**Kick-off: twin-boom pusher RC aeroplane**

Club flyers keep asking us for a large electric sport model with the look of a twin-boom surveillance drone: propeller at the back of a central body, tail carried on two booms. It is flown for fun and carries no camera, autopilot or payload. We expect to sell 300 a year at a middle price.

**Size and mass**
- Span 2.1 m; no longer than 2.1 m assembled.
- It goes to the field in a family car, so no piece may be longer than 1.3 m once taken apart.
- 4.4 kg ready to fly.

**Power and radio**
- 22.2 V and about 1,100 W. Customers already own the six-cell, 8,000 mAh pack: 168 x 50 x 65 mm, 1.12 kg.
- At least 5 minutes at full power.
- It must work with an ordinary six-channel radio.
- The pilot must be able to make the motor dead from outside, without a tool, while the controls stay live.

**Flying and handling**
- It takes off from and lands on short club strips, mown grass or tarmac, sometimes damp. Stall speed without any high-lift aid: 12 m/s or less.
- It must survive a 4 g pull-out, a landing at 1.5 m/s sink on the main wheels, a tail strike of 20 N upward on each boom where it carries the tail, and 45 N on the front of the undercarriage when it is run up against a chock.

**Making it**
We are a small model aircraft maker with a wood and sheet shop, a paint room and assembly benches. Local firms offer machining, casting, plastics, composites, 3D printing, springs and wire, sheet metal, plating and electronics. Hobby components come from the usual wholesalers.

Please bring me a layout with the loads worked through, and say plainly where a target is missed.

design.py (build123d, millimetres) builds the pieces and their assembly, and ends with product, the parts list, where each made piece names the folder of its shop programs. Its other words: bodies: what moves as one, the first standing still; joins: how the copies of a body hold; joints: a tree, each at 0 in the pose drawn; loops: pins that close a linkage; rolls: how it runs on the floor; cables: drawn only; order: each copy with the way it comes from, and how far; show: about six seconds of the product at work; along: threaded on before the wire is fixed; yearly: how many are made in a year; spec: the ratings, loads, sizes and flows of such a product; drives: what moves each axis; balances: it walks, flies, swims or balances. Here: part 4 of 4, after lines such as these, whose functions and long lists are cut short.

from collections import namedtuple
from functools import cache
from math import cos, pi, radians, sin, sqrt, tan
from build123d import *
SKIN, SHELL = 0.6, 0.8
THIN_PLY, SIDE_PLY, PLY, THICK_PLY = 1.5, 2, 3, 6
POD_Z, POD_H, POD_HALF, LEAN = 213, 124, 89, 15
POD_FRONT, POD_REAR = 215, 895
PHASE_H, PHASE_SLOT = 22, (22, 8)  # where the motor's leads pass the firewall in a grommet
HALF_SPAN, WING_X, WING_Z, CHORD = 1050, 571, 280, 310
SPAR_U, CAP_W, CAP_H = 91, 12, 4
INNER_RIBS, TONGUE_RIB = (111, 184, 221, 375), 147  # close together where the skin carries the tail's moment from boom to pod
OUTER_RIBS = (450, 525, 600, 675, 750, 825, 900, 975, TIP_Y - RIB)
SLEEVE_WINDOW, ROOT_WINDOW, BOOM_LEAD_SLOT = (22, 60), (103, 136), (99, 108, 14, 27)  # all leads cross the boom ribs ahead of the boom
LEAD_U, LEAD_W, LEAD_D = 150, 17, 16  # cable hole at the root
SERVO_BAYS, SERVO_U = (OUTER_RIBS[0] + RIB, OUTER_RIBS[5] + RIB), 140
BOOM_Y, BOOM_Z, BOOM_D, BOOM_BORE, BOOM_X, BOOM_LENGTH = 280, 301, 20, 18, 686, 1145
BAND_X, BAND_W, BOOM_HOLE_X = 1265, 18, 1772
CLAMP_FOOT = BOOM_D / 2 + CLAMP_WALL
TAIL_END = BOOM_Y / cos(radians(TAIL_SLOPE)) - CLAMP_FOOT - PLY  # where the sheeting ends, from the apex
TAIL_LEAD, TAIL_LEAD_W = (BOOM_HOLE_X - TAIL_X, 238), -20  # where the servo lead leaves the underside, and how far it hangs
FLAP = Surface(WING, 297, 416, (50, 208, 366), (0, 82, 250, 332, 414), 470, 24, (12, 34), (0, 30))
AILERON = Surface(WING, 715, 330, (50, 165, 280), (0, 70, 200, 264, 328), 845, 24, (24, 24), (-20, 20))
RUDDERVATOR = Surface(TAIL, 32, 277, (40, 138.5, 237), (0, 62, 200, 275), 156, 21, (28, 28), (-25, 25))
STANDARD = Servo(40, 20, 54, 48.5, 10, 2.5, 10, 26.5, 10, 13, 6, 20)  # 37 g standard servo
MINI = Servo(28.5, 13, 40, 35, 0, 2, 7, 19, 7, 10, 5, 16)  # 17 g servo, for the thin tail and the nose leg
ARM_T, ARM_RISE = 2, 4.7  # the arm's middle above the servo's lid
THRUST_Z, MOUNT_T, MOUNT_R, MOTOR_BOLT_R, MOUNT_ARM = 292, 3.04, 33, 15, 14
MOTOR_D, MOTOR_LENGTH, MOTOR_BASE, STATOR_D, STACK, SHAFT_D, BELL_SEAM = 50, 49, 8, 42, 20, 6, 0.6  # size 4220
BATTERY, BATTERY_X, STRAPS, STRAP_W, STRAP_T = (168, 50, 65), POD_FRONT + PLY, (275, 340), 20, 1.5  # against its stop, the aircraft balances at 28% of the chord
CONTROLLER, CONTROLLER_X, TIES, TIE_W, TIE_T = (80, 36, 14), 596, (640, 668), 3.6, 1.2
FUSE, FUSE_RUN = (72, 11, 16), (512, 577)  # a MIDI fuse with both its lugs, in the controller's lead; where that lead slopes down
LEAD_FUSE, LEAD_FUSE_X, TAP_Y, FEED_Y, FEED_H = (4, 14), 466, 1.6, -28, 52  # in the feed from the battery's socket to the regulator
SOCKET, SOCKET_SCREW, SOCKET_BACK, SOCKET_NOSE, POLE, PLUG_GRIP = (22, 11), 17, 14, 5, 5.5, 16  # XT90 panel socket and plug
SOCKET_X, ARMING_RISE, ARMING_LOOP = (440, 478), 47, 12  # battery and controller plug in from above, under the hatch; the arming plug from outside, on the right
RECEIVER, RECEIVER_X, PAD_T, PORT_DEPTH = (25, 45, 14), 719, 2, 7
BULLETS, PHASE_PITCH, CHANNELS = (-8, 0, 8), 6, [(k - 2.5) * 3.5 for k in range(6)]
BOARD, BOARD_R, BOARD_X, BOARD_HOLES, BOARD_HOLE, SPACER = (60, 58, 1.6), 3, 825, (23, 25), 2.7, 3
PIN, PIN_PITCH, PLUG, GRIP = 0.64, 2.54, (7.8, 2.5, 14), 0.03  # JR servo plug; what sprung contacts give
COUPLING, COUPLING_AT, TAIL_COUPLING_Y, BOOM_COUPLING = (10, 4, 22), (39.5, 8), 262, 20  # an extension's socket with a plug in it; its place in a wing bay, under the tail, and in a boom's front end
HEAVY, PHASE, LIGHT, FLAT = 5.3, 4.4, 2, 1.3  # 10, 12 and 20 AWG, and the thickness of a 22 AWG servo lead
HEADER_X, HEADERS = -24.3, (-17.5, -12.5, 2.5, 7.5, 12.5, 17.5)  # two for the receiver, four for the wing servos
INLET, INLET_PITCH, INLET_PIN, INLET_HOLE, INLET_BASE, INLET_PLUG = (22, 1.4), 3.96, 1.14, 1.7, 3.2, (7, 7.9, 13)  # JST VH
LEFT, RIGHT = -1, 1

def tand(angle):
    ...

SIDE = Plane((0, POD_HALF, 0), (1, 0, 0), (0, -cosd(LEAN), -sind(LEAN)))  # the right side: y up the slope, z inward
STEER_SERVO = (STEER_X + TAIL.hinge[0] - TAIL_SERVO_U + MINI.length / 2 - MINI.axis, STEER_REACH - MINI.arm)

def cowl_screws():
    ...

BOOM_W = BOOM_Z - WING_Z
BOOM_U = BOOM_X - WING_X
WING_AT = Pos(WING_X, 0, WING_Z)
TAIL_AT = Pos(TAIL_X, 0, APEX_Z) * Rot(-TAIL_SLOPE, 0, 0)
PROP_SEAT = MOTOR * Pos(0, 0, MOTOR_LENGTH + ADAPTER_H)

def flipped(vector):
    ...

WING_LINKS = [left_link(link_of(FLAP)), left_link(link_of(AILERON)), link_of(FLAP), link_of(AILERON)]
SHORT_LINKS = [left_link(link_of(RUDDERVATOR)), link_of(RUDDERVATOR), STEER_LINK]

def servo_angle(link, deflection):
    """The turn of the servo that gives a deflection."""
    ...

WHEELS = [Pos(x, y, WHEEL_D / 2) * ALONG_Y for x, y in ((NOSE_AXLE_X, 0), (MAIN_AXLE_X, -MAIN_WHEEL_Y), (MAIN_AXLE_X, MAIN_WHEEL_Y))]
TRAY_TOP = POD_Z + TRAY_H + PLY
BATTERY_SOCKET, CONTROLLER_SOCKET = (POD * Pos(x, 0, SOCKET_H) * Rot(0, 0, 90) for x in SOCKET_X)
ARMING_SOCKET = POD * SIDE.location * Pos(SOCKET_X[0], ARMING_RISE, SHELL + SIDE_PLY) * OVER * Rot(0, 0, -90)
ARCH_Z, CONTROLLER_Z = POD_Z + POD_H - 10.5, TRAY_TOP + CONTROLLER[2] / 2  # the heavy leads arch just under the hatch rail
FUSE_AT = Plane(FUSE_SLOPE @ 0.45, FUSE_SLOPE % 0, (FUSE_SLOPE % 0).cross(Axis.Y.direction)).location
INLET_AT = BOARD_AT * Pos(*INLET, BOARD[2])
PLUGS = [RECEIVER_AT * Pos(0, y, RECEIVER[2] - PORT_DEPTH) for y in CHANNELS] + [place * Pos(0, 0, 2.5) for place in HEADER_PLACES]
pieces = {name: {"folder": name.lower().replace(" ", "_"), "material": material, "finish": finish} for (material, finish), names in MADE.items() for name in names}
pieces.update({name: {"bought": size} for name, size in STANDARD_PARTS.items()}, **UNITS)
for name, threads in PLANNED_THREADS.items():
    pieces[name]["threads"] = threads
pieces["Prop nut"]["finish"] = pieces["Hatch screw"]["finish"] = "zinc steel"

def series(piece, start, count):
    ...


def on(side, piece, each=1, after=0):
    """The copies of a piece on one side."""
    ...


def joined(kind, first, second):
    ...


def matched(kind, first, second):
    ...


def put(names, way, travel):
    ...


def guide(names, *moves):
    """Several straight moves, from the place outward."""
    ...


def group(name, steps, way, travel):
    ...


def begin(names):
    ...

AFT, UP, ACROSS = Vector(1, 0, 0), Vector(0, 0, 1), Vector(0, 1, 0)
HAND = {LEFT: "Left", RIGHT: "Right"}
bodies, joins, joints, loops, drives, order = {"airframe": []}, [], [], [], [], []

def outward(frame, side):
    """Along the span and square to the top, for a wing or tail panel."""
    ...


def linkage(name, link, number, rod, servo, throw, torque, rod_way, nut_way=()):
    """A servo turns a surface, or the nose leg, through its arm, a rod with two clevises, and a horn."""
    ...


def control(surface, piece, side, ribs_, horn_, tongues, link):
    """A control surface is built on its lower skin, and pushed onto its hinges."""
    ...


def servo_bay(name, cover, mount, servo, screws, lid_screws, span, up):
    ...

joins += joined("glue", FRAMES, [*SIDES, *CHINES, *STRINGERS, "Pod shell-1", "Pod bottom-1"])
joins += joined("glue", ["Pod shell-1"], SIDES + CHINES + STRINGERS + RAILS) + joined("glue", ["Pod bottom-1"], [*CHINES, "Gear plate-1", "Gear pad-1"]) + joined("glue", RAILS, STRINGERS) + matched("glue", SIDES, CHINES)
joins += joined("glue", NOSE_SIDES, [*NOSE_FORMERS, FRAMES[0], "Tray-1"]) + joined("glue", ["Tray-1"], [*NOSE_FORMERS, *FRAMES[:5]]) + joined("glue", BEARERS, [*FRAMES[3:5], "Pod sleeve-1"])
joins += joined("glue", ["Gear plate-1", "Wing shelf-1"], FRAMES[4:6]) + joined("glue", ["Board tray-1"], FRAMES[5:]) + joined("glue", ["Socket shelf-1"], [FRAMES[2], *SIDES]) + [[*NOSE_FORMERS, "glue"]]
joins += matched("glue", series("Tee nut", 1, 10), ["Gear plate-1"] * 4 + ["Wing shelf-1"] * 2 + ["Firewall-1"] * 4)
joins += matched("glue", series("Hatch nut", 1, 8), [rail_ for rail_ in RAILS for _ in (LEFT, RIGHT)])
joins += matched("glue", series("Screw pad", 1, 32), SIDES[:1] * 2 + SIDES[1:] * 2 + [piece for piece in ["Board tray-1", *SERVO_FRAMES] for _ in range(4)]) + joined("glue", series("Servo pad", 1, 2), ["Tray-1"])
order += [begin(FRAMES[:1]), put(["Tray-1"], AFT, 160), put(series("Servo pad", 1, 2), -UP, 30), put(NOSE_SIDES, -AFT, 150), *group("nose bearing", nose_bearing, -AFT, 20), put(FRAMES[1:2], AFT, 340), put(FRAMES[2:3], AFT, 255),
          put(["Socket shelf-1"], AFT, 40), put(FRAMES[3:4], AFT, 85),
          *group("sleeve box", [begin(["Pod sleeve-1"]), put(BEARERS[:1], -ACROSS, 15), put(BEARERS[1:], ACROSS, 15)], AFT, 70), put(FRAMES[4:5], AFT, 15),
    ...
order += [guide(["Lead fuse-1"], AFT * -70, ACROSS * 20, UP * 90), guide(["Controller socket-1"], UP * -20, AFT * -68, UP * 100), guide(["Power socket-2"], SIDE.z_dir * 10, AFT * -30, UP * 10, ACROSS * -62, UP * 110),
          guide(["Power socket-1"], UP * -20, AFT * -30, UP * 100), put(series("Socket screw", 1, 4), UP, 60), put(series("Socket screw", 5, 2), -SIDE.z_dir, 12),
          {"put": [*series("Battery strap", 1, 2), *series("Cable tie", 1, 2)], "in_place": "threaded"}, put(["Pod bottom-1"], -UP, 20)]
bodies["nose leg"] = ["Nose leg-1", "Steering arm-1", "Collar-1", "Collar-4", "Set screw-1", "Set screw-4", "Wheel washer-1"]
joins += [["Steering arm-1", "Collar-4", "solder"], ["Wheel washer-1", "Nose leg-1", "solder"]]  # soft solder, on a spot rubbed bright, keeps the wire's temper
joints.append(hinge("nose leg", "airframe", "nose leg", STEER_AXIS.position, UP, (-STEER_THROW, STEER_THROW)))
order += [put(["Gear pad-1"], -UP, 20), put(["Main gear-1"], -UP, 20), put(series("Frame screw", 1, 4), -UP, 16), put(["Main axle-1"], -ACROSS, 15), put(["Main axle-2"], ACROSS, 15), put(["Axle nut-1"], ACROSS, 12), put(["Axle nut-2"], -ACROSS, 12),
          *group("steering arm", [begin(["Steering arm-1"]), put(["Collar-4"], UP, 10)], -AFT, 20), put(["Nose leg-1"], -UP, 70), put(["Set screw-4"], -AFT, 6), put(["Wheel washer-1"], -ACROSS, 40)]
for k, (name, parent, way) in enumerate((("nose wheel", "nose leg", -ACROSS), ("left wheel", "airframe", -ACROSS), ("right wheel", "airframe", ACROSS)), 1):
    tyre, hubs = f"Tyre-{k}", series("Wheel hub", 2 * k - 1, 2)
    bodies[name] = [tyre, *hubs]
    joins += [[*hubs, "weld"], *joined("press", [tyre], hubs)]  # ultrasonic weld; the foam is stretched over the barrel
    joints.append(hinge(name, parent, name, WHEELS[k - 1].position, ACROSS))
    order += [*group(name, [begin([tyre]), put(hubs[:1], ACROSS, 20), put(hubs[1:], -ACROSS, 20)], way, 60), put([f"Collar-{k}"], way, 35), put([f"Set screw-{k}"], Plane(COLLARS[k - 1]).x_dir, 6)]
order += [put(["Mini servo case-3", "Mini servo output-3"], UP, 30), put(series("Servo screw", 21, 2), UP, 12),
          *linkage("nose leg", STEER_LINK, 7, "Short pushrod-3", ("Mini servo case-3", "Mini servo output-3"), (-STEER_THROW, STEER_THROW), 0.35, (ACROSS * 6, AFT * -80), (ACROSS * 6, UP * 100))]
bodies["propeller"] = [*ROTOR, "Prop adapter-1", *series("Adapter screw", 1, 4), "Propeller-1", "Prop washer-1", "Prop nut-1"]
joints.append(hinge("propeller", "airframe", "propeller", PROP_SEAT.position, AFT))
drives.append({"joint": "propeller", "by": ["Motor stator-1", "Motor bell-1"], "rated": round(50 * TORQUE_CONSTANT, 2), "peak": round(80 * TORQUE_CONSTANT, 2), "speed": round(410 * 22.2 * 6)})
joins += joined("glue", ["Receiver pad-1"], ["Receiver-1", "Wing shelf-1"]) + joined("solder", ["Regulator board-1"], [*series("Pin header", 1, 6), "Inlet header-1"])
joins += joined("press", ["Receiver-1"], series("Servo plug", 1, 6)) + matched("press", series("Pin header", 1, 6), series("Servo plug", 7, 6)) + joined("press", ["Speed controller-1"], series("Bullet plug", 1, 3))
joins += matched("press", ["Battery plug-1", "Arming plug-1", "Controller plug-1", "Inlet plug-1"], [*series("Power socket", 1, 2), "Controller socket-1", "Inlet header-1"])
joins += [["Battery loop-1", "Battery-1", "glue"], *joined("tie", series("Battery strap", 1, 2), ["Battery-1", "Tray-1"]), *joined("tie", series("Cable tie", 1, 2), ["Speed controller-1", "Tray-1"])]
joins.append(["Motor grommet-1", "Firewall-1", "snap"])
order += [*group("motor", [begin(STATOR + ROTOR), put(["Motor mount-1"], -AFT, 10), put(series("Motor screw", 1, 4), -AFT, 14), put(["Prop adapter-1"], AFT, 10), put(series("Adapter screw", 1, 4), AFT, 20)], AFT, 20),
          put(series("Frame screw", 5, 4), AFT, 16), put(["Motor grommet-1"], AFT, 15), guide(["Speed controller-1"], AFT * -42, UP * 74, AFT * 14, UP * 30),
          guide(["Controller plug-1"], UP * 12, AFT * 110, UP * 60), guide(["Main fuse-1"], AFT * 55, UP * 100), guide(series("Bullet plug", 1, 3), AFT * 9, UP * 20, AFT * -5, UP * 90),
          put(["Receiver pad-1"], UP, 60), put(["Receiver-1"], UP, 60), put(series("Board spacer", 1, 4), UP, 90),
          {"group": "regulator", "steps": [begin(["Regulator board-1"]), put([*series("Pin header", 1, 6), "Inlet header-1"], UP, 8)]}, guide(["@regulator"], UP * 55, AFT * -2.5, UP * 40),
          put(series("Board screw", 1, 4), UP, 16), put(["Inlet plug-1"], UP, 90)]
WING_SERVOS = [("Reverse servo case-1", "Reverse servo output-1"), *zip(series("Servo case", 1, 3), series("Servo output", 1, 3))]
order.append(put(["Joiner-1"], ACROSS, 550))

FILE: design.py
for side in (LEFT, RIGHT):
    hand, k, span = HAND[side], side == RIGHT, ACROSS * side
    upper, lower, cap, rear = ([f"{hand} {piece}-1"] for piece in ("upper skin", "lower skin", "root cap", "rear spar"))
    nose, edge, web, bed, root, keyed, tip, stop, cradle, floor, tongue, pin, sleeve = (on(side, piece) for piece in (
        "Leading edge", "Fixed trailing edge", "Spar web", "Sleeve bed", "Root rib", "Tongue rib", "Wing tip", "Boom stop", "Boom cradle", "Clamp floor", "Wing tongue", "Wing pin", "Wing sleeve"))
    caps, inner, outer = on(side, "Spar cap", 2), on(side, "Inner rib", len(INNER_RIBS)), on(side, "Outer rib", len(OUTER_RIBS))
    cheeks, rings, trailing = on(side, "Boom rib", 2), on(side, "Boom ring", 2), on(side, "Trailing rib", 5)
    frames, blocks, forks, tongues = on(side, "Wing servo frame", 2), on(side, "Hinge block", 6), on(side, "Hinge fork", 6), on(side, "Hinge tongue", 6)
    boom, anchor, insert = [f"{hand} boom-1"], on(side, "Boom anchor"), on(side, "Boom insert")
    all_ribs = root + keyed + inner + cheeks + outer
    joins += joined("glue", upper + lower, all_ribs + trailing + nose + rear + edge) + joined("glue", all_ribs, caps + nose + rear) + matched("glue", lower + upper, caps) + joined("glue", trailing + blocks + forks, rear)
    joins += joined("glue", web, caps + all_ribs + bed) + joined("glue", sleeve, root + keyed + inner + cheeks + bed) + joined("glue", cheeks, stop + rings + cradle + floor + anchor) + joined("glue", tongue, root + keyed)
    joins += joined("glue", root, cap + pin) + joined("glue", tip, outer[-1:]) + joined("glue", frames, lower) + matched("glue", blocks, forks) + joined("glue", on(side, "Joiner stop"), inner[-1:])
    joins += joined("glue", floor, rings + on(side, "Saddle nut")) + joined("glue", anchor, cradle) + joined("glue", insert, boom + on(side, "Insert liner")) + joined("snap", on(side, "Grommet"), boom)
    saddle, screws = on(side, "Clamp saddle", 3)[:1], on(side, "Clamp screw", 6)[:2]
    box = [begin(floor), put(saddle, UP, 20), put(on(side, "Wing saddle screw"), UP, 15), put(on(side, "Saddle nut"), -UP, 6),
           put(on(side, "Clamp cap", 3)[:1], UP, 20), put(screws, UP, 15), put(cheeks[:1], -span, 10), put(stop + rings[1:] + cradle, span, 50), put(rings[:1] + anchor, span, 50), put(cheeks[1:], span, 10)]
    steps = [begin(lower), put(caps[:1], UP, 20), put(root + keyed + inner + outer, UP, 40), *group(f"{hand} boom box", box, UP, 40), put(web, UP, 40),
             *group(f"{hand} sleeve", [begin(sleeve), put(bed, AFT, 10)], -span, 315), put(on(side, "Joiner stop"), UP, 40), put(tongue, -span, 90),
             put(caps[1:], UP, 20), put(nose, UP * 0.36 - AFT, 20), *group(f"{hand} rear spar", [begin(rear), put(blocks, -AFT, 10)], UP, 30), put(trailing + frames, UP, 40),
             put(on(side, "Screw pad", 8, 8) + on(side, "Lead coupling", 2), UP, 40), put(edge, UP, 20), put(upper, UP, 40), put(cap, -span, 80), put(pin, -span, 25), put(tip, span, 10), put(forks + tongues, AFT, 20)]
    for j, (surface, piece) in enumerate(((FLAP, "Flap"), (AILERON, "Aileron"))):
        n, name = 2 * k + j + 1, f"{hand} {piece}".lower()
        servo, link = WING_SERVOS[n - 1], WING_LINKS[n - 1]
        steps += control(surface, piece, side, series("Aileron rib", 6 * n - 5, 6), f"Wing horn-{n}", tongues[3 * j:3 * j + 3], link)
        steps += servo_bay(name, f"Wing servo cover-{n}", f"Wing servo mount-{n}", servo, series("Servo screw", 4 * n - 3, 4), series("Cover screw", 4 * n - 3, 4), span, UP)
        steps += linkage(name, link, n, f"Wing pushrod-{n}", servo, surface.throw, 0.4, [UP * -30])
    order += [*group(f"{hand} wing", steps, span, 400), put(on(side, "Wing washer"), UP, 50), put(on(side, "Wing screw"), UP, 60),
              *group(f"{hand} boom", [begin(boom), *group(f"{hand} insert", [begin(insert), put(on(side, "Insert liner"), -AFT, 15)], -AFT, 100),
                                       put(on(side, "Boom band"), AFT, 600), put(on(side, "Grommet"), -outward(TAIL_AT, side)[1], 10), put(on(side, "Lead coupling", 1, 6), -AFT, 50)], AFT, 200),
              put(on(side, "Anchor washer"), -UP, 10), put(on(side, "Anchor screw"), -UP, 20)]
    joins += joined("clamp", boom, on(side, "Clamp cap", 3) + on(side, "Clamp saddle", 3)) + joined("glue", boom, on(side, "Boom band") + on(side, "Boom plug"))

# ---- Tail
tail = [begin(["Apex brace-1"])]

for side in (LEFT, RIGHT):
    hand, n, name = HAND[side], 1 + (side == RIGHT), f"{HAND[side].lower()} ruddervator"
    span, up = outward(TAIL_AT, side)
    top, bottom, nose, rear = ([f"{hand} tail {piece}-1"] for piece in ("top", "bottom", "nose", "rear spar"))
    spar, root, end, tip, frame = (on(side, f"Tail {piece}") for piece in ("spar", "root rib", "end rib", "tip", "servo frame"))
    plain, blocks, forks, tongues = on(side, "Tail rib", 4), on(side, "Hinge block", 3, 12), on(side, "Hinge fork", 3, 12), on(side, "Hinge tongue", 3, 12)
    all_ribs = root + plain + end
    joins += joined("glue", top + bottom, all_ribs + nose + spar + rear) + joined("glue", all_ribs, spar + nose + rear) + joined("glue", rear, blocks + forks) + matched("glue", blocks, forks)
    joins += joined("glue", tip + on(side, "Saddle nut", 2, 2), end) + joined("glue", frame, bottom) + joined("glue", ["Apex brace-1"], spar + root)
    servo, link = (f"Mini servo case-{n}", f"Mini servo output-{n}"), SHORT_LINKS[n - 1]
    steps = [begin(bottom), put(all_ribs, up, 25), put(spar, up, 25), put(nose, up / 2 - AFT, 20), *group(f"{hand} tail rear spar", [begin(rear), put(blocks, -AFT, 10)], up, 25), put(frame, up, 25),
             put(on(side, "Screw pad", 4, 24), up, 25), put(tip, span, 10)]
    steps += [put(on(side, "Clamp saddle", 3)[1:], span, 20), put(on(side, "Tail saddle screw", 2), span, 20), put(on(side, "Saddle nut", 2, 2), -span, 8), put(top, up, 25), put(forks + tongues, AFT, 20)]
    steps += control(RUDDERVATOR, "Ruddervator", side, on(side, "Ruddervator rib", 5), f"Tail horn-{n}", tongues, link)
    steps += servo_bay(name, f"Tail servo cover-{n}", f"Tail servo mount-{n}", servo, series("Servo screw", 15 + 2 * n, 2), series("Cover screw", 13 + 4 * n, 4), span, up)
    steps += linkage(name, link, 4 + n, f"Short pushrod-{n}", servo, RUDDERVATOR.throw, 0.35, [up * -30])
    tail += group(f"{hand} tail", steps, span, 70)
joins += matched("glue", ["Left tail nose-1", "Tail spar-1", "Left tail rear spar-1"], ["Right tail nose-1", "Tail spar-2", "Right tail rear spar-1"])
order += group("tail", tail, AFT, 140)
for side in (LEFT, RIGHT):
    span, up = outward(TAIL_AT, side)
    order += [put(on(side, "Clamp cap", 3)[1:], span, 20), put(on(side, "Clamp screw", 6)[2:], span, 16), put(on(side, "Boom plug"), AFT, 15), put(on(side, "Lead coupling", 1, 4), -up, 20)]

# ---- Closing up. The propeller is fitted before the battery, and the motor stays dead until the arming plug goes in, last of all.
order += [put(series("Servo plug", 1, 12), UP, 15), put(["Cowl-1"], -AFT, 200), *[put([f"Cowl screw-{k}"], Plane(place).z_dir, 10) for k, place in enumerate(cowl_screws(), 1)],
          put(["Propeller-1"], AFT, 40), put(["Prop washer-1"], AFT, 20), put(["Prop nut-1"], AFT, 20),
          {"group": "pack", "steps": [begin(["Battery-1"]), put(["Battery loop-1"], UP, 50)]}, guide(["@pack"], AFT * 42, UP * 110), put(["Battery plug-1"], UP, 60),
          put(["Battery hatch-1", "Radio hatch-1"], UP, 20), put(series("Hatch screw", 1, 8), UP, 12), put(["Arming plug-1"], -SIDE.z_dir, 20)]

# ---- Wiring


def lead(d, finish, *corners):
    """A cable from terminal to terminal, bent round each corner at a little over three diameters."""
    corners, marks = [Vector(corner) for corner in corners], []
    for a, b, c in zip(corners, corners[1:], corners[2:]):
        before, after = (b - a).normalized(), (c - b).normalized()
        reach = 3.4 * d * tand(before.get_angle(after) / 2)
        marks += [(b - before * reach, before), (b + after * reach, after)] if reach > 0.01 else [(b, after)]
    marks = [(corners[0], (corners[1] - corners[0]).normalized()), *marks, (corners[-1], (corners[-1] - corners[-2]).normalized())]
    return {"d": d, "finish": finish, "through": [["airframe", [round(v, 2) for v in point], [round(v, 4) for v in way]] for point, way in marks]}


def route(frame, side, *corners):
    points = [(frame * Pos(*corner)).position for corner in corners]
    return points if side == RIGHT else [flipped(point) for point in points]


def into_plug(number, height):
    """The last two corners of a lead that comes down into a servo plug."""
    top = (PLUGS[number] * Pos(0, 0, PLUG[2])).position
    return (top.X, top.Y, height), top


def pole(socket, side, z):
    return (socket * Pos(side * POLE, 0, z)).position


OVERHEAD, BOOM_LEAD_U = POD_Z + 104, sum(BOOM_LEAD_SLOT[:2]) / 2
RED, BLACK, SIGNAL = "red rubber", "black rubber", "orange plastic"

# Rails: 22.2 V (25.2 V full), 80 A peak: battery > its XT90 > arming plug, pulled from outside to stop the motor > the controller's XT90 > 100 A fuse > speed controller > three phases > motor.
#        22.2 V, 3 A peak: battery's socket > 5 A fuse in the feed > keyed plug on the regulator board > a 3 A fuse for each of its two converters; the controls work with the motor disarmed.
#        6 V, 5 A: first converter > four wing servos, 4.8 A with all stalled.
#        6 V, 5 A: second converter > two leads > receiver > two tail servos and the steering servo, 3.7 A with all stalled.
# Channels: 1 left ruddervator, 2 throttle (off on loss of signal), 3 ailerons, 4 flaps, 5 steering, 6 right ruddervator.
# Each servo holds its own driver and potentiometer; the controller senses the rotor from the windings.
# The wing servos lie mirror-wise: on one signal the ailerons go opposite ways, and the flaps, the left one on a reverse servo, go together.
# A wing servo is unplugged in its bay, a tail servo under its panel, a boom at its front end. Slack for that, and for plugging the phases
# with the controller lifted into its hatch, is coiled beside each connector, and is not drawn
cables = []
for side, colour in ((LEFT, BLACK), (RIGHT, RED)):
    y, aft, top = side * POLE, BATTERY_X + BATTERY[0] - 6, SOCKET_NOSE + PLUG_GRIP
    inlet = (INLET_AT * Pos(0, side * INLET_PITCH / 2, INLET_BASE + INLET_PLUG[2])).position
    tap, run, low = (BATTERY_SOCKET * Pos(side * TAP_Y, 4, -SOCKET_BACK)).position, FEED_Y + side * TAP_Y, POD_Z + FEED_H - side * TAP_Y
    arch = [pole(CONTROLLER_SOCKET, side, top), (SOCKET_X[1], y, ARCH_Z), (FUSE_RUN[0], y, ARCH_Z)]
    foot = [(FUSE_RUN[1], y, CONTROLLER_Z), (CONTROLLER_X, y, CONTROLLER_Z)]
    drop = [tap, (tap.X, tap.Y, low), (tap.X, run, low)]
    feed = [(BOARD_X - 40, run, low), (BOARD_X, run, low + 12), (inlet.X - 12, inlet.Y, inlet.Z + 12), inlet + UP * 12, inlet]
    cables.append(lead(HEAVY, colour, (aft, y, TRAY_TOP + BATTERY[2]), (aft, y, ARCH_Z), (SOCKET_X[0], y, ARCH_Z), pole(BATTERY_SOCKET, side, top)))
    if side == RIGHT:  # the fuses part the positive leads
        front, back = ((FUSE_AT * Pos(end * FUSE[0] / 2, 0, 0)).position for end in (-1, 1))
        splice = (LEAD_FUSE_X + LEAD_FUSE[1] / 2, run, low)
        cables += [lead(HEAVY, colour, *arch, front), lead(HEAVY, colour, back, *foot), lead(LIGHT, colour, *drop, splice), lead(LIGHT, colour, splice, *feed)]
    else:
        cables += [lead(HEAVY, colour, *arch, *foot), lead(LIGHT, colour, *drop, *feed)]
cables.append(lead(HEAVY, BLACK, *[pole(socket, LEFT, -SOCKET_BACK - drop) for socket, drop in ((BATTERY_SOCKET, 0), (BATTERY_SOCKET, 19), (CONTROLLER_SOCKET, 19), (CONTROLLER_SOCKET, 0))]))
for socket, side, drop in ((BATTERY_SOCKET, RIGHT, 19), (CONTROLLER_SOCKET, LEFT, 29)):
    cables.append(lead(HEAVY, RED, *[pole(socket, RIGHT, -SOCKET_BACK - z) for z in (0, drop)], *[pole(ARMING_SOCKET, side, -SOCKET_BACK - z) for z in (18, 0)]))
for y, close, colour in zip(BULLETS, (-PHASE_PITCH, 0, PHASE_PITCH), (BLACK, "yellow rubber", RED)):
    loop, z, low = POD_REAR + 16, CONTROLLER_Z, POD_Z + PHASE_H
    cables.append(lead(PHASE, colour, (CONTROLLER_X + CONTROLLER[0] + 14, y, z), (720, y, z), (765, close, low), (loop, close, low), (loop, close, low + 20),
                       (POD_REAR + MOUNT_T + MOTOR_BASE / 2, close, THRUST_Z - sqrt((MOTOR_D / 2 - 1) ** 2 - close**2))))
cables += [lead(FLAT, SIGNAL, (CONTROLLER_X + 20, -14.5, TRAY_TOP + CONTROLLER[2]), (CONTROLLER_X + 20, -14.5, OVERHEAD), (690, CHANNELS[1], OVERHEAD), *into_plug(1, OVERHEAD)),
           lead(FLAT, SIGNAL, (STEER_SERVO[0] - MINI.axis + MINI.length, STEER_SERVO[1], POD_Z + 11.5), (160, STEER_SERVO[1], POD_Z + 11.5), (195, 16, POD_Z + 11.5), (682, 16, POD_Z + 11.5), (682, 16, OVERHEAD),
                (700, CHANNELS[4], OVERHEAD), *into_plug(4, OVERHEAD)),
           *[lead(FLAT, SIGNAL, *into_plug(k, OVERHEAD)[::-1], *into_plug(4 + k, OVERHEAD)) for k in (2, 3)]]
# A boom's own lead is dropped through it from the tail end, and the insert is slid over its plug and bonded afterwards.
# The wing's extension is laid before the upper skin goes on. Its socket hangs out through the boom's seat, is coupled there, and is stowed in the boom as this slides home.
for side, channel, flap, aileron in ((LEFT, 0, 8, 9), (RIGHT, 5, 11, 10)):
    (u, y), boom = TAIL_LEAD, TAIL_END + PLY + CLAMP_FOOT
    servo_end = RUDDERVATOR.horn_y + ARM_RISE + MINI.up + MINI.down
    tail_run = route(TAIL_AT, side, (u, servo_end, -2), (u, y, -2), (u, y, TAIL_LEAD_W), (u, boom, TAIL_LEAD_W), (u, boom, 0))
    wing_run = route(WING_AT, side, (BOOM_U + BOOM_COUPLING + COUPLING[2] / 2, BOOM_Y, BOOM_W), (BOOM_LEAD_U, BOOM_Y, BOOM_W), (BOOM_LEAD_U, 245, BOOM_W), (LEAD_U - 4, 205, LEAD_W), (LEAD_U - 4, 40, LEAD_W),
                     (RECEIVER_X - WING_X, 40, OVERHEAD - WING_Z))
    cables += [lead(FLAT, BLACK, *tail_run, wing_run[0]), lead(FLAT, BLACK, *wing_run, *into_plug(channel, OVERHEAD))]
    for surface, plug, step in ((FLAP, flap, 4), (AILERON, aileron, 0)):
        y, u, w, height = surface.horn_y + ARM_RISE + STANDARD.up + STANDARD.down - 4, SERVO_U + COUPLING_AT[0], SKIN + PLY + COUPLING[0] / 2, OVERHEAD - 12 - step
        detour = [(u, 590, w), (u + 15, 545, w), (u + 15, 440, w)] if surface is AILERON else [(u, 440, w)]  # the aileron's lead passes behind the flap's bay
        crossing = [(BOOM_LEAD_U - 2 + step, y, LEAD_W) for y in (315, 245)]
        wing_run = route(WING_AT, side, (SERVO_U + STANDARD.length / 2, y, w), (u, y, w), *detour, (LEAD_U - step, 385, LEAD_W), *crossing, (LEAD_U + step, 195, LEAD_W), (LEAD_U + step, 38 + step, LEAD_W),
                         (LEAD_U + 25, 38 + step, height - WING_Z), (BOARD_X + HEADER_X + 14 - WING_X, 38 + step, height - WING_Z))
        cables.append(lead(FLAT, SIGNAL, *wing_run, *into_plug(plug, height)))

SERVO_LINKS = dict(zip(("left flap", "left aileron", "right flap", "right aileron", "left ruddervator", "right ruddervator", "nose leg"), WING_LINKS + SHORT_LINKS))


def controls(flaps=0, roll=0, pitch=0, yaw=0):
    """The servos' angles for the sticks' deflections, in degrees at the surfaces. Yaw to the right swings both trailing edges to the right, and the nose wheel clockwise."""
    angles = (flaps, roll, flaps, -roll, pitch + yaw, pitch - yaw, -yaw)
    return {f"{name} servo": servo_angle(link, angle) for (name, link), angle in zip(SERVO_LINKS.items(), angles)}


product = {
    "name": "Twin-boom pusher RC aircraft, 2.1 m span",
    "yearly": 300,
    "pieces": pieces,
    "bodies": bodies,
    "joins": joins,
    "joints": joints,
    "loops": loops,
    "drives": drives,
    "balances": True,
    "rolls": {"along": [-1, 0, 0], "wheels": [["nose wheel", "Tyre-1"], ["left wheel", "Tyre-2"], ["right wheel", "Tyre-3"]]},
    "cables": cables,
    "order": order,
    "spec": {"size": [1900, 2100, None], "grams": 4400, "volts": 22.2, "watts": 1100,
             "loads": [  # a tail strike on each boom, a landing at 1.5 m/s on each main wheel, full thrust against a chock, and half of a pull-out at 4 g on each wing,
                 # placed to give the moment of the spread lift at the joiner's end
                 *[{"on": f"{HAND[side]} boom-1", "newtons": 20, "way": [0, 0, 1], "at": [BOOM_HOLE_X, side * BOOM_Y, BOOM_Z]} for side in (LEFT, RIGHT)],
                 *[{"on": f"Main axle-{k}", "newtons": 150, "way": [0, 0, 1], "at": list(WHEELS[k].position)} for k in (1, 2)],
                 *[{"on": f"Spar cap-{k}", "newtons": 95, "way": [0, 0, 1], "at": [WING_X + SPAR_U, side * 610, WING_Z + SKIN]} for k, side in ((1, LEFT), (3, RIGHT))],
                 {"on": "Nose leg-1", "newtons": 45, "way": [1, 0, 0], "at": list(WHEELS[0].position)},
                 {"on": "Propeller-1", "newtons": 45, "way": [-1, 0, 0], "at": list(PROP_SEAT.position)}]},
    "show": [
        {"move": controls(roll=19), "seconds": 0.6},
        {"move": controls(roll=-19), "seconds": 0.8},
        {"move": {**controls(yaw=24), "propeller": 240}, "seconds": 0.7},
        {"move": {**controls(yaw=-24), "propeller": 720}, "seconds": 0.8},
        {"move": {**controls(flaps=29), "propeller": 1440}, "seconds": 0.8},
        {"move": {**controls(flaps=15), "propeller": 3240, "roll": 400}, "seconds": 1.3, "steady": True},
        {"move": {**controls(flaps=15, pitch=-22), "propeller": 5400, "roll": 1200}, "seconds": 1.2, "steady": True},
    ],
}
